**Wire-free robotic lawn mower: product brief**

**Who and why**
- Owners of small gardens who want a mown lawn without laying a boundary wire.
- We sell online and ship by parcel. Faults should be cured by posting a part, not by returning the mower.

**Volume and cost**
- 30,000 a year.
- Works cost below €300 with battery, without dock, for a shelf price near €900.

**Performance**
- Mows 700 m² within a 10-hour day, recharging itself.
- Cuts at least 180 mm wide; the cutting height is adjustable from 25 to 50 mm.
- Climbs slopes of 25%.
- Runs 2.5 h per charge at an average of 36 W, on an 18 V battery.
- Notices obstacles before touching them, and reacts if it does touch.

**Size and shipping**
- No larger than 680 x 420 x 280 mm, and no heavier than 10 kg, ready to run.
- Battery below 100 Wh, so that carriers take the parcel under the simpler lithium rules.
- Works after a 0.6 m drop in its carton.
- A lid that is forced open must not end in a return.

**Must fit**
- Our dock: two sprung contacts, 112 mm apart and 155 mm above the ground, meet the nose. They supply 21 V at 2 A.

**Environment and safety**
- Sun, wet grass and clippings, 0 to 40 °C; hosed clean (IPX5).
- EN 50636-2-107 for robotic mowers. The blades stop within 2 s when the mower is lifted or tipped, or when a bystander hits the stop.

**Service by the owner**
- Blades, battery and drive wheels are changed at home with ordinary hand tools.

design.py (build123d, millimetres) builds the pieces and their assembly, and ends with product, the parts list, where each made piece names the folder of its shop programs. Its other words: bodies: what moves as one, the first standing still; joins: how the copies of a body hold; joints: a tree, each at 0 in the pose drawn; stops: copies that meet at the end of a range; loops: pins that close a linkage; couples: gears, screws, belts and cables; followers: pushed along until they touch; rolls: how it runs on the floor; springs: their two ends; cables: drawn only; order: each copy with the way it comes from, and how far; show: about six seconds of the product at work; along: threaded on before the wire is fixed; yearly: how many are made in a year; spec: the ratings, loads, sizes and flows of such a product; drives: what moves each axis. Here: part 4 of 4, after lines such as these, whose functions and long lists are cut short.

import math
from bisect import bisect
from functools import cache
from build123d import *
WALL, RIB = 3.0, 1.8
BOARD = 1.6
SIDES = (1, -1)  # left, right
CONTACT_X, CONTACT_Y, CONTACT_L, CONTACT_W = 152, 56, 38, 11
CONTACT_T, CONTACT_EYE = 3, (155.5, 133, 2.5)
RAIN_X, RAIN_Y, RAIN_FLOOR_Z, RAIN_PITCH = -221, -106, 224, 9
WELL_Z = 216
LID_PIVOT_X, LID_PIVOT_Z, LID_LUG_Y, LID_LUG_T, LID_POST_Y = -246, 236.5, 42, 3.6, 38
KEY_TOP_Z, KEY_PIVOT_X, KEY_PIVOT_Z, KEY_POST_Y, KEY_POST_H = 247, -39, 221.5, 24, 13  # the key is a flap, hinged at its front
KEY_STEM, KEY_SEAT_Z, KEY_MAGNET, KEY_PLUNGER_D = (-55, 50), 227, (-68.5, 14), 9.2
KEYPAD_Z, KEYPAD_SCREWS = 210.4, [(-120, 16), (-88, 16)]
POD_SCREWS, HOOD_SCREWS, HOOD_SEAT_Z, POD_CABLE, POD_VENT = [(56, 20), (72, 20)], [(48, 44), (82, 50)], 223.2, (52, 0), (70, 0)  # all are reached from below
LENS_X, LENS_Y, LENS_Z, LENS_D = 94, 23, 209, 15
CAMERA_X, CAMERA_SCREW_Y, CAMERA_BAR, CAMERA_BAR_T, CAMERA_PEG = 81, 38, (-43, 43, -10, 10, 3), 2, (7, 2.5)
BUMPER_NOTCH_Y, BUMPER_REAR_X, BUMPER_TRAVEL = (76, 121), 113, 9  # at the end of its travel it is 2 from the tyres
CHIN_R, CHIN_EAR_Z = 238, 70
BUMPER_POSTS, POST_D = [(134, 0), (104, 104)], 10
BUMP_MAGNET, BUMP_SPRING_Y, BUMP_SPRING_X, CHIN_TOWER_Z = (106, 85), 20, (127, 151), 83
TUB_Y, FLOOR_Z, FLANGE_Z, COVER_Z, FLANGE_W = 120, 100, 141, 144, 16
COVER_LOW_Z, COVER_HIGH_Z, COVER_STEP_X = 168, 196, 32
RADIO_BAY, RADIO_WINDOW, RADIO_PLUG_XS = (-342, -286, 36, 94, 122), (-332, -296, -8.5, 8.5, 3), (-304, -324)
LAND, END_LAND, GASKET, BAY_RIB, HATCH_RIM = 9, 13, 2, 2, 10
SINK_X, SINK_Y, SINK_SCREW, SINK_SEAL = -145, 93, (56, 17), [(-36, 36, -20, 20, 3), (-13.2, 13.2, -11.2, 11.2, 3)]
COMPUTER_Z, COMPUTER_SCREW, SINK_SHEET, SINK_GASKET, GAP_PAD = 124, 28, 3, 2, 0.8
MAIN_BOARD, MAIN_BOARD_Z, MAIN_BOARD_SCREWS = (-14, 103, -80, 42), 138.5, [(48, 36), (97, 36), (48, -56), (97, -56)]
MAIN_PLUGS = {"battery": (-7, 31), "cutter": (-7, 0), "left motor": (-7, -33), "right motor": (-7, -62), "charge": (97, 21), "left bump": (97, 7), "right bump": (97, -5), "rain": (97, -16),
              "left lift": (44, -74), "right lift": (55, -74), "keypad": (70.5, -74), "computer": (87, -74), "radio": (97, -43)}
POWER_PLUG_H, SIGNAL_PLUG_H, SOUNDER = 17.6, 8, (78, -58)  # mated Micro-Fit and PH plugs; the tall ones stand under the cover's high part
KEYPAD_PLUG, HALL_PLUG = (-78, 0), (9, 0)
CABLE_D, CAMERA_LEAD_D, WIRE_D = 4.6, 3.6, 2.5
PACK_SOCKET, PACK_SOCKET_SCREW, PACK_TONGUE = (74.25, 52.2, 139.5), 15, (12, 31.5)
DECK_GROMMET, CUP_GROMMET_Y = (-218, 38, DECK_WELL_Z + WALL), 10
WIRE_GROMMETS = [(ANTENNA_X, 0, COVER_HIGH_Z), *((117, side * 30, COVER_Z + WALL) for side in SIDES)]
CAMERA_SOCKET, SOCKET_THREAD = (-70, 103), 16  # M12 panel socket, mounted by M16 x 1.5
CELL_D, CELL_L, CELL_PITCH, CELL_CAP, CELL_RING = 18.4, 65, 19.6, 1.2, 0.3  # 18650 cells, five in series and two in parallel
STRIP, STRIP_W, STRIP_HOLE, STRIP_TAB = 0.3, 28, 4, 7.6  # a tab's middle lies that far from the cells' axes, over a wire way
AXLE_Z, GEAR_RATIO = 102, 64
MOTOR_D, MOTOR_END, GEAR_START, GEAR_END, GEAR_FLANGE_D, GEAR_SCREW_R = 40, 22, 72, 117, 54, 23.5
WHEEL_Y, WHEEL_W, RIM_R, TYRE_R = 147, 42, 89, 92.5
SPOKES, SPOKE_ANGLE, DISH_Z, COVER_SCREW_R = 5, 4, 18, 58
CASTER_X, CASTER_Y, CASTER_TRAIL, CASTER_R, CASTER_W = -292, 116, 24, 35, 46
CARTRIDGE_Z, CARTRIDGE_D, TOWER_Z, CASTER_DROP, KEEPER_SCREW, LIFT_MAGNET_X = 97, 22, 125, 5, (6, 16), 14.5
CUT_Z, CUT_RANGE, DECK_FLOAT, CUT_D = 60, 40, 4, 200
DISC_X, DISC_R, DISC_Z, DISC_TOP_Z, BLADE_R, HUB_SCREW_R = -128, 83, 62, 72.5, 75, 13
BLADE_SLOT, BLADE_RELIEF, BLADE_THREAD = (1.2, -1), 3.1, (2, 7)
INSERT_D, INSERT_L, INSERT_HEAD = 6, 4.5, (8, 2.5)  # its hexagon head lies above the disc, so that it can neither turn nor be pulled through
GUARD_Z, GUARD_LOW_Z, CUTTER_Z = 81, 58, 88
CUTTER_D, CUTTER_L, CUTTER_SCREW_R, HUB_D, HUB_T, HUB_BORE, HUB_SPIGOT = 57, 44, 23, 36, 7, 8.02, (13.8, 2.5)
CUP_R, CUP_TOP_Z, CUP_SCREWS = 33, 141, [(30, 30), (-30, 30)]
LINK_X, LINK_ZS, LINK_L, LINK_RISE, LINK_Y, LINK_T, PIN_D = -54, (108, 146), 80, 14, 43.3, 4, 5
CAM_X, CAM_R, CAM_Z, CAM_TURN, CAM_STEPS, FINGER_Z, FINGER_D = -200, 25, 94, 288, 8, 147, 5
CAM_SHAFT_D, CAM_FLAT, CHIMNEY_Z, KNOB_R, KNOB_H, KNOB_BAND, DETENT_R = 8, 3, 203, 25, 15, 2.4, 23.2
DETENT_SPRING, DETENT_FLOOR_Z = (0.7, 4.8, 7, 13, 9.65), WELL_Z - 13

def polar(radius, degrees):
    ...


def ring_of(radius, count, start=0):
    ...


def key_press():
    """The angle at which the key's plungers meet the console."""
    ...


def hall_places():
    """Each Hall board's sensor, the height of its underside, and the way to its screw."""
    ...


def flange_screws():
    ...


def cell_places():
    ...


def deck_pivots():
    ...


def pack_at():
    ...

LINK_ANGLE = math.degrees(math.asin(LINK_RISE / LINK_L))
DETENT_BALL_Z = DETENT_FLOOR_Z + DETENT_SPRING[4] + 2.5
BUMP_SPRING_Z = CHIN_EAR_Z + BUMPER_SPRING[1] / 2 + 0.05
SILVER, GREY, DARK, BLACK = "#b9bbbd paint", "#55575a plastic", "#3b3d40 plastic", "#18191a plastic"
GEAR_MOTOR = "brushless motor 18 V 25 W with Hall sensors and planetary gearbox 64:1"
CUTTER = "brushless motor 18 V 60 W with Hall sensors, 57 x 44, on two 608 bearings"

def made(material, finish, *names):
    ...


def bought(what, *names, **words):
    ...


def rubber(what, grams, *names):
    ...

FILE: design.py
def ball_bearing(size, grams, *places):
    return {f"{place} bearing {part}": {"bought": f"ball bearing {size}", "material": "bearing steel 100Cr6", "finish": "steel", "grams": g} for place in places for part, g in zip(("outer", "inner"), grams)}


def thread(male, d, pitch, start, end):
    return {"male": male, "d": d, "pitch": pitch, "from": list(start), "to": list(end)}


def copies(name, *numbers):
    """Copies 1 to n of a piece, or first to last."""
    first, last = (1, *numbers)[-2:]
    return [f"{name}-{k}" for k in range(first, last + 1)]


def one(k, *names):
    return [f"{name}-{k}" for name in names]

def set_of(k, count, *names):
    """The k-th set of count copies."""
    return [copy for name in names for copy in copies(name, (k - 1) * count + 1, k * count)]


pieces = {
    **made("ASA", SILVER, "Shell", "Rear trim", "Pod hood"),
    **made("ASA", DARK, "Top panel", "Lid", "Hinge post", "Key post", "Height knob", "Wheel cover"),
    **made("ASA", BLACK, "Pod body", "Camera bezel", "Grip", "Rain holder"),
    **made("ASA", "#7d7f82 plastic", "Contact holder"),
    **made("ASA", "#f0383e plastic", "Stop key"),
    **made("PP", GREY, "Bumper", "Skirt"),
    **made("PP", BLACK, "Chin", "Guard"),
    **made("PP", DARK, "Hub cap"),
    **made("PP-GF30", "#f07a30 plastic", "Wheel"),
    **made("PP-GF30", BLACK, "Disc"),
    **made("TPE", "#2c2d2f rubber", "Tyre"),
    **made("PC-ABS", BLACK, "Tub", "Cover", "Battery hatch", "Radio hatch", "Motor cup"),
    **made("PC-ABS V0", BLACK, "Pack half", "Cell holder"),
    **made("PA6-GF30", BLACK, "Axle housing", "Link bracket", "Link", "Cartridge"),
    **made("PP-GF30", DARK, "Caster wheel", "Caster cap"),
    **made("acetal (POM)", "white plastic", "Height cam"),
    **made("PC", "clear", "Camera window", "Display window"),
    **made("PC", GREY, "Pod badge"),
    **made("silicone", "grey rubber", "Key mat"),
    **made("foam", "black rubber", "Battery gasket", "Radio gasket", "Sink gasket", "Pod gasket"),
    **made("aluminium A380", "black paint", "Heat sink"),
    **made("aluminium 6061-T6", "aluminium", "Disc hub"),
    **made("aluminium 5052-H32", "aluminium", "Camera bar"),
    **made("brass C260", "nickel", "Charging blade"),
    **made("stainless steel 303", "stainless steel", "Wheel shaft", "Cam shaft"),
    **made("stainless steel 304", "stainless steel", "Caster rod", "Keeper", "Link pin", "Blade screw", "Rain electrode", "Bumper spring", "Key spring", "Detent spring"),
    **made("steel DC01", "nickel", "Bridge strip", "End strip"),
    **made("stainless steel 420", "stainless steel", "Blade"),
    **made("FR4", "green plastic", "Main board", "Keypad board", "Hall board"),
    **bought("TAPPING 3.5x13", *(f"{name} screw" for name in ("Cover", "Sink", "Antenna", "Radio hatch", "Battery hatch", "Axle", "Bracket", "Cup", "Shell", "Contact", "Panel", "Pod", "Skirt", "Grip", "Chin", "Key"))),
    **bought("TAPPING 2.9x9.5", *(f"{name} screw" for name in ("Main board", "Hall board", "Computer", "Wheel cover", "Keeper", "Caster cap", "Keypad", "Camera", "Hood", "Socket"))),
    **bought("TAPPING 2.9x13", "Gear screw", "Hinge screw", "Key post screw"),
    **bought("TAPPING 4.2x13", "Post screw"),
    # Every metric screw, the blade screws too, has a locking patch on its thread
    **bought("ISO7380 M4x8", *(f"{name} screw" for name in ("Stem", "Disc", "Cam", "Knob"))),
    **bought("ISO7380 M5x10", "Caster screw"),
    **bought("ISO7380 M4x10", "Cutter screw"), **bought("NYLON M4", "Cutter washer"),
    **bought("ISO4762 M5x12", "Wheel screw"),
    **bought("ISO4026 M4x12", "Hub set screw"),
    **bought("ISO7089 M4", "Stem washer"),
    **bought("wide washer ISO 7093, 5.3 x 15 x 1.2", "Wheel washer", "Key washer", material="stainless steel 304", finish="stainless steel", grams=1.5),
    **bought("mudguard washer 5.3 x 20 x 1.5", "Post washer", material="stainless steel 304", finish="stainless steel", grams=3.4),
    **bought("spacer ring 8 x 11 x 4", "Stem ring", "Caster ring", material="stainless steel 304", finish="stainless steel", grams=1.4),
    **bought("bearing spacer 8 x 10 x 10", "Stem spacer", material="stainless steel 304", finish="stainless steel", grams=2.2),
    **bought("bearing spacer 8 x 10 x 19", "Caster spacer", material="stainless steel 304", finish="stainless steel", grams=4.2),
    **bought("bearing spacer 12 x 15 x 8", "Axle spacer", material="stainless steel 304", finish="stainless steel", grams=3.9),
    **bought("DIN6799 9", "Shaft clip"), **bought("DIN6799 6", "Cam clip"), **bought("DIN6799 4", "Pin clip"),
    **bought("knurled press-in insert M4 with hexagon head, 6 x 7", "Blade insert", material="brass C360", finish="brass", grams=1.6, threads=[thread(False, 4, 0.7, (0, 0, 0), (0, 0, INSERT_L + INSERT_HEAD[1]))]),
    **bought("BALL 5", "Detent ball"),
    **bought("half-length grooved pin ISO 8745, 5 x 30", "Finger", material="stainless steel 303", finish="stainless steel", grams=4.6),  # its grooves bite into the cup
    **bought("MAGNET 6x3", "Lift magnet", "Key magnet", "Bumper magnet"),
    **ball_bearing("6001-2RS, 12 x 28 x 8", (15, 7), "Axle"), **ball_bearing("688-2RS, 8 x 16 x 5", (2.6, 1.4), "Stem", "Caster"),
    **bought("ORING 58x2", "Axle O-ring"), **bought("ORING 60x1.5", "Cup seal"), **bought("ORING 14x2", "Chimney seal"),
    **rubber("shaft seal 15 x 30 x 7", 4, "Axle seal"), **rubber("shaft seal 8 x 16 x 5", 1, "Cutter seal"),
    **rubber("slit sealing grommet for an 18 mm hole and a 4.6 mm cable", 2, "Tub grommet", "Cup grommet"),
    **rubber("slit sealing grommet for a 10 mm hole and a 3.6 mm cable", 0.6, "Pod grommet"),
    **rubber("slit sealing grommet for a 10 mm hole and a 2.5 mm wire", 0.7, "Wire grommet"),
    **bought("vent membrane 10 mm on a self-adhesive PET ring, IP67", "Cover vent", "Pod vent", material="PET", finish="white plastic", grams=0.05),
    **bought("M12 panel socket, 8 poles, IP67", "Camera socket", material="brass C360", finish="nickel", grams=16, threads=[thread(True, SOCKET_THREAD, 1.5, (0, 0, 0), (0, 0, -10)), thread(False, 12, 1, (0, 0, 13), (0, 0, 5))]),
    **bought("gland nut M16 x 1.5", "Socket nut", material="brass C360", finish="nickel", grams=3, threads=[thread(False, SOCKET_THREAD, 1.5, (0, 0, 0), (0, 0, -3))]),
    **bought("moulded M12 plug, 8 poles, IP67", "Camera plug", material="PA6-GF30", finish=BLACK, grams=10, threads=[thread(True, 12, 1, (0, 0, 13), (0, 0, 6))]),
    **bought("closed-cell sponge cord 4.2 mm, spliced to a ring", "Cover seal", material="foam", finish="red rubber", grams=6),
    **bought("self-adhesive thermal gap pad 20 x 20 x 1", "Thermal pad", material="silicone", finish="grey rubber", grams=0.8),
    **bought("card-edge battery socket 15 A, three poles", "Battery socket", material="PA6-GF30", finish=BLACK, grams=3),
    **bought("lithium-ion cell 18650, 3.6 V 2.6 Ah", "Cell", material="steel DC01", finish="#3f6fb5 plastic", grams=45),
    **bought("self-adhesive fish-paper ring for 18650 cells", "Insulating ring", material="card", finish="#4c7a5a plastic", grams=0.06),
    **bought("5S protection and balancing board 15 A, with thermistor", "Protection board", material="FR4", finish="green plastic", grams=12),
    **bought("camera module 2 MP with M12 lens, 5 V 0.5 W", "Camera", material="PC", finish="#2c3f7a plastic", grams=9),
    **bought("vision computer module 5 V 5 W, with Wi-Fi and IMU", "Vision computer", material="FR4", finish="green plastic", grams=28),
    **bought("RTK receiver and 4G module 5 V 2 W", "Radio module", material="ABS", finish=BLACK, grams=70),
    **bought("two-band GNSS patch antenna", "Antenna", material="FR4", finish="#c9b58f plastic", grams=75),
    **bought(GEAR_MOTOR, "Drive stator", material="mild steel S235", finish="blackened steel", grams=170),
    **bought(GEAR_MOTOR, "Drive rotor", material="mild steel S235", finish="steel", grams=80),
    **bought(GEAR_MOTOR, "Gear case", material="sintered steel", finish="steel", grams=140),
    **bought(GEAR_MOTOR, "Planet carrier", material="sintered steel", finish="steel", grams=110),
    **bought(CUTTER, "Cutter stator", material="mild steel S235", finish="blackened steel", grams=380, threads=[thread(False, 4, 0.7, (x, y, CUTTER_Z), (x, y, CUTTER_Z + 8)) for x, y in ring_of(CUTTER_SCREW_R, 4, 45)]),
    **bought(CUTTER, "Cutter rotor", material="mild steel S235", finish="steel", grams=130),
}
pieces["Blade screw"]["threads"] = [thread(True, 4, 0.7, *((0, 0, z) for z in BLADE_THREAD))]

BODIES = {
    "chassis": ["Tub-1"],
    "lower link": ["Link-1"], "upper link": ["Link-2"],
    "deck": [*one(1, "Guard", "Motor cup", "Cup seal", "Cup grommet", "Finger", "Cutter stator", "Cutter seal"), *copies("Cup screw", 4), *set_of(1, 4, "Cutter screw", "Cutter washer"), *copies("Link pin", 5, 8), *copies("Pin clip", 5, 8)],
    "disc": [*one(1, "Cutter rotor", "Disc hub", "Hub set screw", "Disc"), *set_of(1, 3, "Disc screw", "Blade insert", "Blade screw")],
    **{f"blade {k}": [f"Blade-{k}"] for k in (1, 2, 3)},
    "knob": [*one(1, "Height knob", "Cam shaft", "Height cam", "Cam screw", "Knob screw"), *copies("Cam clip", 2)],
    "detent": ["Detent ball-1"],
    "lid": ["Lid-1"],
    "stop key": ["Stop key-1", *set_of(1, 2, "Key magnet", "Key washer", "Key screw")],
    "bumper": ["Bumper-1", "Chin-1", *copies("Chin screw", 4), *copies("Bumper magnet", 2)],
}


def hinge(name, on, at, axis, **words):
    return {"name": name, "type": "hinge", "on": on, "moves": name, "at": list(at), "axis": list(axis), **words}


def slide(name, at, axis, travel, **words):
    return {"name": name, "type": "slide", "on": "chassis", "moves": name, "at": list(at), "axis": list(axis), "range": travel, **words}


def link_turn(lift):
    return math.degrees(math.asin((LINK_RISE + lift) / LINK_L)) - LINK_ANGLE


def put(what, way=None, travel=40):
    step = {"put": [what] if isinstance(what, str) else what}
    return {**step, "from": list(way), "travel": travel} if way else step


def group(name, *steps):
    return {"group": name, "steps": list(steps)}


UP, DOWN, AHEAD, BEHIND, LEFT, RIGHT = (0, 0, 1), (0, 0, -1), (1, 0, 0), (-1, 0, 0), (0, 1, 0), (0, -1, 0)
LIFT_RANGE, LID_OPEN = [link_turn(-CUT_RANGE), link_turn(DECK_FLOAT)], 93.5
JOINTS = [
    hinge("lower link", "chassis", (LINK_X, 0, LINK_ZS[0]), LEFT, range=LIFT_RANGE),
    hinge("upper link", "chassis", (LINK_X, 0, LINK_ZS[1]), LEFT),
    hinge("deck", "lower link", (deck_pivots()[0][0], 0, deck_pivots()[0][1]), LEFT),
    hinge("disc", "deck", (DISC_X, 0, CUT_Z), UP),
    *(hinge(f"blade {k}", "disc", (DISC_X + x, y, CUT_Z), UP, holds_by="load") for k, (x, y) in enumerate(ring_of(BLADE_R, 3), 1)),
    hinge("knob", "chassis", (CAM_X, 0, WELL_Z), UP, range=[0, CAM_TURN], holds_by=["Detent ball-1", "Height knob-1"]),
    slide("detent", (CAM_X - DETENT_R, 0, DETENT_BALL_Z), UP, [-0.7, 0]),
    hinge("lid", "chassis", (LID_PIVOT_X, 0, LID_PIVOT_Z), RIGHT, range=[0, LID_OPEN], holds_by="hand"),
    hinge("stop key", "chassis", (KEY_PIVOT_X, 0, KEY_PIVOT_Z), RIGHT, range=[0, key_press()]),
    slide("bumper", (BUMPER_POSTS[0][0], 0, CHIN_EAR_Z), BEHIND, [0, BUMPER_TRAVEL]),
]
STOPS = [("lower link", LIFT_RANGE[1], "Guard-1", "Tub-1"), ("knob", 0, "Height knob-1", "Top panel-1"), ("knob", CAM_TURN, "Height knob-1", "Top panel-1"), ("lid", 0, "Lid-1", "Top panel-1"), ("lid", LID_OPEN, "Lid-1", "Hinge post-1"),
         ("stop key", 0, "Key washer-1", "Top panel-1"), ("stop key", key_press(), "Stop key-1", "Cover-1"), ("bumper", 0, "Chin-1", "Tub-1"), ("bumper", BUMPER_TRAVEL, "Chin-1", "Tub-1")]
IN_COVER, CELLS = copies("Wire grommet", len(WIRE_GROMMETS)), range(1, len(cell_places()) + 1)
JOINS = [
    ("Rear trim-1", "Shell-1", "glue"), ("Rain holder-1", "Cover-1", "glue"), ("Display window-1", "Cover-1", "glue"), ("Thermal pad-1", "Heat sink-1", "glue"), ("Protection board-1", "Pack half-2", "glue"),
    ("Camera bezel-1", "Pod body-1", "glue"), ("Camera window-1", "Camera bezel-1", "glue"), ("Pod badge-1", "Pod hood-1", "glue"), ("Pod vent-1", "Pod body-1", "glue"), ("Cover vent-1", "Cover-1", "glue"),
    ("Battery gasket-1", "Battery hatch-1", "glue"), ("Radio gasket-1", "Radio hatch-1", "glue"), ("Pack half-1", "Pack half-2", "weld"),
    ("Finger-1", "Motor cup-1", "press"), ("Cutter seal-1", "Guard-1", "press"), ("Cup grommet-1", "Motor cup-1", "snap"), ("Tub grommet-1", "Tub-1", "snap"), ("Pod grommet-1", "Pod body-1", "snap"),
    *((insert, "Disc-1", "press") for insert in copies("Blade insert", 3)), *((f"Link pin-{k}", "Link bracket-1" if k < 5 else "Motor cup-1", "press") for k in range(1, 9)),
    *((grommet, "Cover-1", "snap") for grommet in IN_COVER), *((*one(k, "Insulating ring", "Cell"), "glue") for k in CELLS),
    *((f"Pin clip-{k}", f"Link pin-{k}", "snap") for k in range(1, 9)), *((clip, "Cam shaft-1", "snap") for clip in copies("Cam clip", 2)),
    *((strip, cell, "weld") for strip, first, last in (("Bridge strip-1", 1, 4), ("Bridge strip-2", 5, 8), ("End strip-1", 9, 10), ("Bridge strip-3", 7, 10), ("Bridge strip-4", 3, 6), ("End strip-2", 1, 2)) for cell in copies("Cell", first, last)),
]
SPRINGS = [{"copy": "Detent spring-1", "from": ["chassis", [CAM_X - DETENT_R, 0, DETENT_FLOOR_Z]], "to": ["detent", [CAM_X - DETENT_R, 0, DETENT_BALL_Z - 2.5]]}]
DRIVES = [{"joint": "disc", "by": ["Cutter stator-1", "Cutter rotor-1"], "rated": 0.2, "peak": 0.3, "speed": 15000}]
COUPLES, WHEELS, DRIVE_STEPS, CASTER_STEPS, WHEEL_STEPS = [], [], [], [], []

for k, (hand, side) in enumerate(zip(("left", "right"), SIDES), 1):
    wheel_name, rotor_name, drop_name, swivel_name, caster_name = (f"{hand} {name}" for name in ("wheel", "rotor", "cartridge", "swivel", "caster"))
    outward, inward, stem = (0, side, 0), (0, -side, 0), (CASTER_X, side * CASTER_Y, CARTRIDGE_Z)
    bearing = lambda name, n: one(2 * k - 2 + n, f"{name} bearing outer", f"{name} bearing inner")
    BODIES |= {
        wheel_name: [*one(k, "Wheel", "Tyre", "Wheel cover", "Hub cap", "Wheel washer", "Wheel screw", "Wheel shaft", "Axle spacer", "Shaft clip", "Planet carrier"), *set_of(k, 2, "Axle bearing inner"), *set_of(k, SPOKES, "Wheel cover screw")],
        rotor_name: one(k, "Drive rotor"),
        drop_name: [*one(k, "Cartridge", "Lift magnet"), *set_of(k, 2, "Stem bearing outer")],
        swivel_name: [*one(k, "Caster rod", "Stem ring", "Stem spacer", "Stem washer", "Stem screw", "Caster ring", "Caster spacer", "Caster screw"), *set_of(k, 2, "Stem bearing inner", "Caster bearing inner")],
        caster_name: [*one(k, "Caster wheel", "Caster cap"), *set_of(k, 3, "Caster cap screw"), *set_of(k, 2, "Caster bearing outer")],
    }
    JOINTS += [
        hinge(wheel_name, "chassis", (0, side * WHEEL_Y, AXLE_Z), LEFT), hinge(rotor_name, "chassis", (0, side * GEAR_START, AXLE_Z), LEFT),
        slide(drop_name, stem, DOWN, [0, CASTER_DROP], lifted=True, holds_by="load"), hinge(swivel_name, drop_name, stem, UP), hinge(caster_name, swivel_name, (CASTER_X - CASTER_TRAIL, side * CASTER_Y, CASTER_R), LEFT),
    ]
    STOPS += [(drop_name, 0, f"Cartridge-{k}", "Tub-1"), (drop_name, CASTER_DROP, f"Cartridge-{k}", f"Keeper-{k}")]
    COUPLES += [{"follows": rotor_name, "drive": wheel_name, "ratio": GEAR_RATIO, "between": one(k, "Drive rotor", "Planet carrier"), "unit": True}]
    DRIVES += [{"joint": wheel_name, "by": one(k, "Drive stator", "Drive rotor"), "rated": 3, "peak": 6, "speed": 252}]
    WHEELS += [[wheel_name, f"Tyre-{k}"], [caster_name, f"Caster wheel-{k}"]]
    SPRINGS += [{"copy": f"Bumper spring-{k}", "from": ["chassis", [BUMP_SPRING_X[0], side * BUMP_SPRING_Y, BUMP_SPRING_Z]], "to": ["bumper", [BUMP_SPRING_X[1], side * BUMP_SPRING_Y, BUMP_SPRING_Z]]},
                {"copy": f"Key spring-{k}", "from": ["chassis", [KEY_STEM[0], side * KEY_STEM[1], WELL_Z]], "to": ["stop key", [KEY_STEM[0], side * KEY_STEM[1], KEY_SEAT_Z]]}]
    JOINS += [(*one(k, a, b), how) for a, b, how in (
        ("Tyre", "Wheel", "overmould"), ("Hub cap", "Wheel cover", "snap"), ("Axle seal", "Axle housing", "press"), ("Shaft clip", "Wheel shaft", "snap"), ("Lift magnet", "Cartridge", "glue"),
        ("Stem ring", "Caster rod", "weld"), ("Caster ring", "Caster rod", "weld"), ("Charging blade", "Contact holder", "glue"))]
    JOINS += [(f"Rain electrode-{k}", "Rain holder-1", "glue"), (f"Key magnet-{k}", "Stop key-1", "glue"), (f"Bumper magnet-{k}", "Chin-1", "press"), (f"Camera-{k}", "Camera bar-1", "glue")]
    JOINS += [(copy, f"{seat}-{k}", "press") for name, seat in (("Axle bearing outer", "Axle housing"), ("Axle bearing inner", "Wheel shaft"), ("Stem bearing outer", "Cartridge"), ("Caster bearing outer", "Caster wheel")) for copy in set_of(k, 2, name)]
    DRIVE_STEPS += [
        group(f"{hand} shaft", put(f"Wheel shaft-{k}"), put(bearing("Axle", 2), inward, 50), put(f"Axle spacer-{k}", inward)),  # each bearing is pressed by the ring that is tight
        group(f"{hand} drive", put(f"Axle housing-{k}"), put(f"@{hand} shaft", outward, 60), put(bearing("Axle", 1), inward), put(f"Axle seal-{k}", outward),
              {"put": [f"Shaft clip-{k}"], "path": [[-11, 0, 0], [0, -side * 30, 0]]}, put(one(k, "Drive stator", "Drive rotor", "Gear case", "Planet carrier"), inward), put(set_of(k, 4, "Gear screw"), inward, 100), put(f"Axle O-ring-{k}", inward, 115)),
        put(f"@{hand} drive", outward, 130), put(set_of(k, 4, "Axle screw"), outward)]
    CASTER_STEPS += [
        group(f"{hand} cartridge", put(f"Cartridge-{k}"), put(bearing("Stem", 1), DOWN), put(f"Lift magnet-{k}", UP)),
        group(f"{hand} stem", put(f"Caster rod-{k}"), put(f"Stem ring-{k}", UP), put(f"Caster ring-{k}", RIGHT), put(f"@{hand} cartridge", UP),
              put(f"Stem spacer-{k}", UP), put(bearing("Stem", 2), UP), put(f"Stem washer-{k}", UP), put(f"Stem screw-{k}", UP)),
        put(f"@{hand} stem", DOWN, 100), {"put": [f"Keeper-{k}"], "path": [[24, 0, 0], [0, 0, -100]]}, put(set_of(k, 2, "Keeper screw"), DOWN, 100),
        group(f"{hand} caster", put(f"Caster wheel-{k}"), put(bearing("Caster", 1), RIGHT), put(f"Caster spacer-{k}", LEFT), put(bearing("Caster", 2), LEFT)),
        {"put": [f"@{hand} caster"], "path": [[0, -37, 0], [0, 0, -90]]}, put(f"Caster screw-{k}", RIGHT), {"put": [f"Caster cap-{k}"], "path": [[0, -25, 0], [0, 0, -90]]}, put(set_of(k, 3, "Caster cap screw"), RIGHT, 45)]
    WHEEL_STEPS += [
        group(wheel_name, put(f"Wheel-{k}"), put(f"Tyre-{k}", outward, 50), put(f"Wheel cover-{k}", outward), put(set_of(k, SPOKES, "Wheel cover screw"), inward)),  # the tyre is moulded on
        put(f"@{wheel_name}", outward, 60), put(f"Wheel washer-{k}", outward), put(f"Wheel screw-{k}", outward), put(f"Hub cap-{k}", outward)]


def pinned(first):
    """Two links are pinned to one cheek after the other."""
    return [put([f"Link pin-{first}", f"Link pin-{first + 2}"], LEFT), put([f"Link pin-{first + 1}", f"Link pin-{first + 3}"], RIGHT), put(copies("Pin clip", first, first + 3), UP, 8)]


def under_lid(what, travel=40):
    return {**put(what, UP, travel), "aside": {"Lid-1": [0, 0, 80]}}  # the lid is swung open for it


ORDER = [
    put("Tub-1"),
    put("Sink gasket-1", DOWN, 60), put("Heat sink-1", DOWN, 70), put(copies("Sink screw", 4), DOWN, 60), put("Thermal pad-1", UP, 90), put("Vision computer-1", UP, 90), put(copies("Computer screw", 2), UP, 90),
    put("Battery socket-1", UP, 90), put(copies("Socket screw", 2), UP, 90),
    *DRIVE_STEPS,
    put(copies("Hall board", 4), UP, 110), put(copies("Hall board screw", 4), UP, 110), put("Main board-1", UP, 70), put(copies("Main board screw", 4), UP, 70),
    group("carrier", put("Motor cup-1"), put("Finger-1", BEHIND), put(copies("Link", 2), AHEAD, 100), *pinned(5), put("Link bracket-1", AHEAD), *pinned(1)),
    put("@carrier", DOWN, 120), put(copies("Bracket screw", 4), DOWN, 70),
    group("cam", put("Cam shaft-1"), put("Cam clip-1", BEHIND), put("Height cam-1", DOWN, 60), put("Cam screw-1", DOWN)), put("@cam", DOWN, 170), put("Cam clip-2", BEHIND, 20),
    # The cutter's plug is passed up through cup and tub, the slit grommets close both holes behind it, and it is plugged in while the tub is open
    group("cutter", put("Guard-1"), put("Cutter seal-1", DOWN), put(one(1, "Cutter stator", "Cutter rotor"), UP), put(copies("Cutter washer", 4), DOWN), put(copies("Cutter screw", 4), DOWN), put("Cup seal-1", UP, 60),
          put("Disc hub-1", DOWN), put("Hub set screw-1", AHEAD, 90)),
    put("Cup grommet-1", DOWN, 90), put("@cutter", DOWN, 90), put(copies("Cup screw", 4), DOWN), put("Tub grommet-1", UP),
    # The cover is wired on the bench; its leads are long enough to be plugged in with the cover held above the tub
    put("Cover seal-1", UP, 70), put("Chimney seal-1", UP),
    group("rain sensor", put("Rain holder-1"), put(copies("Rain electrode", 2), UP)),
    *(group(f"contact {k}", put(f"Contact holder-{k}"), put(f"Charging blade-{k}", UP)) for k in (1, 2)),
    group("cover", put("Cover-1"), put("Cover vent-1", DOWN), put("Camera socket-1", UP), put("Socket nut-1", DOWN), put("Display window-1", UP), put("Key mat-1", DOWN, 90), put("Keypad board-1", DOWN, 90), put(copies("Keypad screw", 4), DOWN, 90),
          put("@rain sensor", UP), put("@contact 1", UP, 60), put("@contact 2", UP, 60), put(copies("Contact screw", 2), UP), put(IN_COVER, UP), put("Antenna-1", UP), put(copies("Antenna screw", 2), UP)),
    put("@cover", UP, 100), put(copies("Cover screw", len(flange_screws())), UP, 90),
    group("cameras", put("Camera bar-1"), put(copies("Camera", 2), AHEAD)),
    group("visor", put("Camera bezel-1"), put("Camera window-1", AHEAD), put("@cameras", BEHIND), put(copies("Camera screw", 2), BEHIND)),
    group("pod", put("Pod body-1"), put("Pod vent-1", UP, 50), put("Pod grommet-1", UP, 50), put("@visor", AHEAD, 50), put("Pod gasket-1", UP), put("Pod hood-1", UP, 60), put(copies("Hood screw", 4), DOWN, 60), put("Pod badge-1", UP)),
    group("key", put("Stop key-1"), put(copies("Key magnet", 2), DOWN), put("Key post-1", RIGHT, 10), put("Key post-2", LEFT, 10)),
    group("lid", put("Lid-1"), put("Hinge post-1", RIGHT, 10), put("Hinge post-2", LEFT, 10)),
    group("panel", put("Top panel-1"), put(copies("Key spring", 2), UP), put("@key", UP, 45), put(copies("Key post screw", 2), DOWN), put(copies("Key washer", 2), DOWN), put(copies("Key screw", 2), DOWN),
          put("@lid", UP), put(copies("Hinge screw", 2), DOWN), put("@pod", UP, 70), put(copies("Pod screw", 4), DOWN)),
    group("body", put("Shell-1"), put("Rear trim-1", BEHIND), put("@panel", UP, 70), put(copies("Panel screw", 6), DOWN, 130)),
    # The camera's plug is the body's only connection, and is screwed in with the body held above the chassis
    put("Camera plug-1", UP), put("@body", UP, 160), put(copies("Shell screw", 6), DOWN, 130),
    under_lid("Detent spring-1", 50), under_lid("Detent ball-1"), under_lid("Height knob-1"), under_lid("Knob screw-1"),
    put("Grip-1", DOWN, 60), put(copies("Grip screw", 2), DOWN, 60), put("Skirt-1", DOWN, 110), put(copies("Skirt screw", 8), DOWN, 80),
    group("disc", put("Disc-1"), put(copies("Blade insert", 3), UP), put(copies("Blade", 3), DOWN), put(copies("Blade screw", 3), DOWN)), put("@disc", DOWN), put(copies("Disc screw", 3), DOWN),
    *CASTER_STEPS,
    group("bumper", put("Chin-1"), put(copies("Bumper magnet", 2), UP), put("Bumper-1", UP, 60), put(copies("Chin screw", 4), DOWN), put(copies("Bumper spring", 2), UP)),
    put("@bumper", DOWN, 70), put(copies("Post washer", 3), DOWN), put(copies("Post screw", 3), DOWN),
    put("Radio module-1", DOWN, 90), group("radio hatch", put("Radio hatch-1"), put("Radio gasket-1", UP)), put("@radio hatch", DOWN, 70), put(copies("Radio hatch screw", 4), DOWN, 70),
    *(group(f"cell {k}", put(f"Cell-{k}"), put(f"Insulating ring-{k}", BEHIND if (k - 1) // 2 % 2 else AHEAD)) for k in CELLS),
    group("cells", put("Cell holder-2"), *(put(f"@cell {k}", AHEAD, 70) for k in CELLS), put("Cell holder-1", AHEAD),
          put([*copies("Bridge strip", 2), "End strip-1"], AHEAD), put([*copies("Bridge strip", 3, 4), "End strip-2"], BEHIND)),
    group("pack", put("Pack half-2"), put("@cells", AHEAD), put("Protection board-1", AHEAD), put("Pack half-1", AHEAD)),
    put("@pack", DOWN, 90), group("battery hatch", put("Battery hatch-1"), put("Battery gasket-1", UP)), put("@battery hatch", DOWN), put(copies("Battery hatch screw", 4), DOWN),
    *WHEEL_STEPS,
]


def cable(d, colour, *points):
    """A lead through points on the chassis; a point on another body ends in that body's name."""
    places = [Vector(p[:3]) for p in points]
    legs = [(b - a).normalized() for a, b in zip(places, places[1:])]
    beside = [legs[max(k - 1, 0) : k + 1] for k in range(len(places))]
    ways = [sum([leg for leg in near if max(map(abs, leg)) > 0.999] or near, Vector()) for near in beside]  # a run along an axis stays straight
    return {"d": d, "finish": f"{colour} rubber", "through": [[p[3] if len(p) > 3 else "chassis", list(p[:3]), list(way.normalized())] for p, way in zip(points, ways)]}


def rising(x, y, foot, height, heading, d):
    """The first points of a lead: straight up through its plug, then round a bend of three diameters."""
    dx, dy = polar(3 * d, heading)
    return [(x, y, foot), (x, y, foot + height), (x + dx, y + dy, foot + height + 3 * d)]


def plug_lead(name, heading, d=CABLE_D, height=SIGNAL_PLUG_H, shift=0):
    x, y = MAIN_PLUGS[name]
    return rising(x, y + shift, MAIN_BOARD_Z + BOARD, height, heading, d)


def through(grommet, run=6):
    """Straight up through a grommet."""
    x, y, z = grommet
    return [(x, y, z - WALL / 2 - run), (x, y, z - WALL / 2 + run)]


def hall_lead(k):
    x, y, z, turn = hall_places()[k]
    dx, dy = polar(HALL_PLUG[0], turn)
    return [(x + dx, y + dy, z + BOARD + 2), (x + dx, y + dy, z + BOARD)]


def along_right(y, z, end=-240):
    """Down the channel beside the deck well."""
    return [(-50, y, z), (end, y, z)]


def motor_lead(side):
    """Down behind the main board, into the motor's side."""
    return [(-21, side * 28, 132), (polar(MOTOR_D / 2, 125)[0], side * 28, AXLE_Z + polar(MOTOR_D / 2, 125)[1])]


def in_pack(*points):
    return [tuple((pack_at() * Pos(*point)).position) for point in points]


def over_cells(y, lane):
    """From the top of a gap between the cells, in its own lane, to the protection board."""
    return (OVER_CELLS, y - 4, lane), (OVER_CELLS, BOARD_EDGE + 4, lane), (17.8, BOARD_EDGE, lane)


OVER_CELLS, BOARD_EDGE, POLE_TAB, TAP_TAB, CELL_END = CELL_PITCH + 0.7, -PACK_SOCKET[1], 2 * CELL_PITCH + STRIP_TAB, CELL_PITCH / 2 + STRIP_TAB, CELL_L / 2
ROOF_LEAD, *DOCK_LEADS = WIRE_GROMMETS
COMPUTER_PLUG, RADIO_TOP, SENSOR_D = (SINK_X + 21, COMPUTER_Z + 7.5), RADIO_BAY[4] - WALL - BAY_RIB + SIGNAL_PLUG_H, 3.2

# Rails. Battery: 5S2P pack, 18 V (21 V full), 15 A at most, fused at 12 A. Behind the fuse a MOSFET latch carries all else: the power key or the dock sets it, and the controller holds or drops it.
# Dock: 21 V, 2 A from the two nose blades through a 3 A fuse, a MOSFET that blocks reverse current, a second that switches, and a shunt; the controller charges from 0 to 45 C, and ends at 0.25 A.
# Motors: 18 V, 10.6 A peak. Each wheel motor (1.2 A, 2.4 A peak) has an L6234 bridge; the cutter (0.052 N m/A: 3.9 A, 5.8 A peak) has six MOSFETs. Mowing takes 36 W on average.
# Stop: either Hall switch of the stop key, or the tilt sensor, clears a latch that cuts all nine bridge inputs. The low sides then short the windings, and the disc stands within a second.
# 5 V, 3 A: keypad, stop switches, the motors' Hall sensors, and behind a load switch computer, cameras and radio. 3.3 V: controller, latch, tilt, bump and lift sensors. 12 V: the cutter's gate drivers.
# Bump, lift and rain sensors go to the controller's analogue inputs, the keypad to its I2C, computer and radio to its serial ports; the cameras go to the computer, the antenna to the radio.
# Sheathed cables: battery 6 cores, motors, keypad and cameras 8, computer and radio 4, bump and lift sensors 3. In the pack, both poles and the four taps go to the protection board.
# The cutter's cable hangs in a loop that outlasts the deck's 44 mm of travel; those to cover, body and radio have slack for lifting these off.
CABLES = [
    cable(2, "black", *in_pack((0, -POLE_TAB, -CELL_END), (0, -POLE_TAB, -22), (0, BOARD_EDGE + 0.6, -10))),
    cable(2, "red", *in_pack((0, POLE_TAB, CELL_END), (0, POLE_TAB, 23), (3, POLE_TAB + 3.4, 17), (10, POLE_TAB + 4.4, 15), (17.5, POLE_TAB + 1.4, 15), *over_cells(POLE_TAB - 2, 15))),
    *(cable(1.2, "white", *in_pack((TAP_TAB, y, math.copysign(CELL_END, lane)), (TAP_TAB, y, math.copysign(22, lane)), *over_cells(y, lane))) for y, lane in ((-1.5 * CELL_PITCH, 8), (0.5 * CELL_PITCH, 11), (-0.5 * CELL_PITCH, -8), (1.5 * CELL_PITCH, -11))),
    cable(CABLE_D, "red", *plug_lead("battery", 80, height=POWER_PLUG_H), (8, 62, 165), (29, 62, 159), *reversed(rising(*PACK_SOCKET[:2], PACK_SOCKET[2] + 2, 3, 165, CABLE_D))),
    *(cable(WIRE_D, colour, *plug_lead("charge", 100, WIRE_D, 10 + 1.5 * (1 - side), side * 1.3), (97 - side * 1.5, 48, 155 - side), (100, 57 - side * 1.5, 142), (113, 57 - side * 1.5, 135.5), (119.5 - side * 2, 56, 124), (119.5 - side * 2, 45, 111), (119.5 - side * 2, y + 12, 111), (x, y, 124),
            *through((x, y, z)), (124, y + side * 3, 158), (137, y + side * 10, 152), (148.5, y + side * 14, 147), (152, y + side * 19, 136), (CONTACT_EYE[0], side * (CONTACT_Y - CONTACT_T / 2), CONTACT_EYE[1]))
      for colour, side, (x, y, z) in zip(("red", "black"), SIDES, DOCK_LEADS)),
    cable(CABLE_D, "black", *plug_lead("left motor", 123, height=POWER_PLUG_H), (-28, 3, 155), (-28, 8, 150), *motor_lead(1)),
    cable(CABLE_D, "black", *plug_lead("right motor", 130, height=POWER_PLUG_H), (-29, -30, 154), *motor_lead(-1)),
    cable(CABLE_D, "black", *plug_lead("cutter", 165, height=POWER_PLUG_H + 10), (-121, 28, 181), (-178, 37, 179), *reversed(rising(*DECK_GROMMET[:2], 146, 30.5, 0, CABLE_D)), (-212, 42, 124), (-194, 43, 116),
          (-175, 39, 128), (-164, 30, 150, "deck"), (-144, 17, 163, "deck"), (DISC_X, CUP_GROMMET_Y, CUP_TOP_Z + 7, "deck"), (DISC_X, CUP_GROMMET_Y, CUTTER_Z + CUTTER_L, "deck")),
    cable(SENSOR_D, "grey", *plug_lead("left bump", 140, SENSOR_D), (76, 31, 147), (86, 53, 148), (92, 74, 140), (97, 85, 124), *hall_lead(0)),
    cable(SENSOR_D, "grey", *plug_lead("right bump", 290, SENSOR_D), (104, -40, 144), (102, -50, 146), (99, -70, 153), (97, -82.6, 143), (97, -85, 124), *hall_lead(1)),
    cable(SENSOR_D, "grey", *plug_lead("left lift", 180, SENSOR_D), (6, -75, 146), *along_right(-72, 140), (-259, -49, 140), (-264, 50, 140), (-268, 83, 139), (-275, 102, 141), *hall_lead(2)),
    cable(SENSOR_D, "grey", *plug_lead("right lift", 215, SENSOR_D), (27, -82, 151), (0, -79, 146), *along_right(-79, 136), (-267, -85, 139), (-275, -102, 141), *hall_lead(3)),
    *(cable(WIRE_D, colour, *plug_lead("rain", 180, WIRE_D, 11, side * 1.3), (60, -19 + side * 1.6, 153), (30, -40 + side * 1.6, 155), (10, -47 + side * 1.3, 153), (-14, -48 + side * 1.3, 152), (-25, -58 + side * 1.8, 146), (-32, -80 + side * 1.8, 128), (-70, -104 + side * 1.7, 112),
            (-120, -76 + side * 1.7, 108), (-170, -104 + side * 1.7, 108), (-205, -106 + side * 1.4, 116), *((RAIN_X + side * RAIN_PITCH / 2, RAIN_Y, up) for up in (135, RAIN_FLOOR_Z - 8.5))) for colour, side in zip(("white", "black"), SIDES)),
    cable(CABLE_D, "grey", *plug_lead("keypad", 150), (33, -66, 162), (10, -75, 163), (-25, -72, 176), (-60, -51, 180), (-150, -48, 179), (-172, -30, 179), (-150, -5, 179), (-110, -4, 180), (-91, 0, 181), (*KEYPAD_PLUG, 198), (*KEYPAD_PLUG, KEYPAD_Z)),
    cable(CABLE_D, "grey", *plug_lead("computer", 125), (56, -49, 154), (50, 4, 162), (63, 44, 150), (20, 72, 148), (-40, 76, 147), (-105, 81, 134), (COMPUTER_PLUG[0], 82, COMPUTER_PLUG[1])),
    cable(CABLE_D, "grey", *plug_lead("radio", 190), (55, -50, 148), (47, -53, 145), (14, -66, 155), (-8, -74, 159), *along_right(-72, 147), (-280, -68, 152), (-324, -56, 159), (-330, -31, 153), *reversed(rising(RADIO_PLUG_XS[0], 0, RADIO_TOP, 20, 225, CABLE_D))),

    cable(WIRE_D, "black", *rising(RADIO_PLUG_XS[1], 0, RADIO_TOP, 12, 90, WIRE_D), (-324, 40, 145), (-304, 58, 160), (-284, 40, 166), (-295, 10, 173), (*ROOF_LEAD[:2], 186), (*ROOF_LEAD[:2], COVER_HIGH_Z + 11)),
    cable(CAMERA_LEAD_D, "black", (*CAMERA_SOCKET, COVER_Z + WALL - 10), (-68, 102, 129), (-38, 91, 108), (6, 105, 134), (19, 93, 134), (14, 80, 134), (-50, 86, 132), (-99, 99, 134), (COMPUTER_PLUG[0], 100, COMPUTER_PLUG[1])),
    cable(CAMERA_LEAD_D, "black", *rising(*CAMERA_SOCKET, COVER_Z + WALL + 42, 1, 180, CAMERA_LEAD_D), (-129, 101, 193), (-161, 99, 175), (-135, 114, 152), (-70, 123, 154), (0, 111, 151), (43, 100, 160), (52, 80, 177), (52, 33, 176),
          (52, 8, 171), (*POD_CABLE, 181), (*POD_CABLE, 189), (62, -1, 200), (79, 1, 192), (84, 17, 188), (CAMERA_X + 4, LENS_Y, 195), (CAMERA_X + 4, LENS_Y, LENS_Z - 8)),
    cable(WIRE_D, "black", *((CAMERA_X + 2, y, z) for y, z in ((LENS_Y - 8, LENS_Z), (0, LENS_Z), (8 - LENS_Y, LENS_Z)))),
]

SHOW = [
    {"move": {"lid": 80}, "seconds": 0.6}, {"move": {"knob": CAM_TURN / 2}, "seconds": 1.4}, {"move": {"lid": 0}, "seconds": 0.5},
    {"move": {"roll": 700, "disc": 2160}, "seconds": 1.8, "steady": True},
    {"move": {"bumper": BUMPER_TRAVEL, "roll": 700 + BUMPER_TRAVEL, "disc": 2400}, "seconds": 0.3, "steady": True},
    {"move": {"bumper": 0, "roll": 600, "disc": 3000, "left swivel": 180, "right swivel": 180}, "seconds": 0.7},
    {"move": {"roll": 400, "disc": 3600, "stop key": key_press()}, "seconds": 0.7}, {"move": {"stop key": 0}, "seconds": 0.3},
]

product = {
    "name": "Wire-free robotic lawn mower",
    "yearly": 30000,
    "pieces": pieces,
    "bodies": BODIES,
    "joins": [list(join) for join in JOINS],
    "joints": JOINTS,
    "stops": [{"joint": joint, "at": at, "between": [a, b]} for joint, at, a, b in STOPS],
    "loops": [{"between": ["upper link", "deck"], "at": [deck_pivots()[1][0], 0, deck_pivots()[1][1]], "axis": list(LEFT)}],
    "couples": COUPLES,
    "followers": [{"joint": "lower link", "between": ["Finger-1", "Height cam-1"], "toward": -1}, {"joint": "detent", "between": ["Detent ball-1", "Height knob-1"], "toward": 1}],
    "rolls": {"along": list(AHEAD), "wheels": WHEELS},
    "springs": SPRINGS,
    "drives": DRIVES,
    "cables": CABLES,
    "order": ORDER,
    "show": SHOW,
    "spec": {"size": [608, 380, 250], "grams": 9000, "volts": 18, "watts": 36, "run_hours": 2.5, "ip": 5},
}
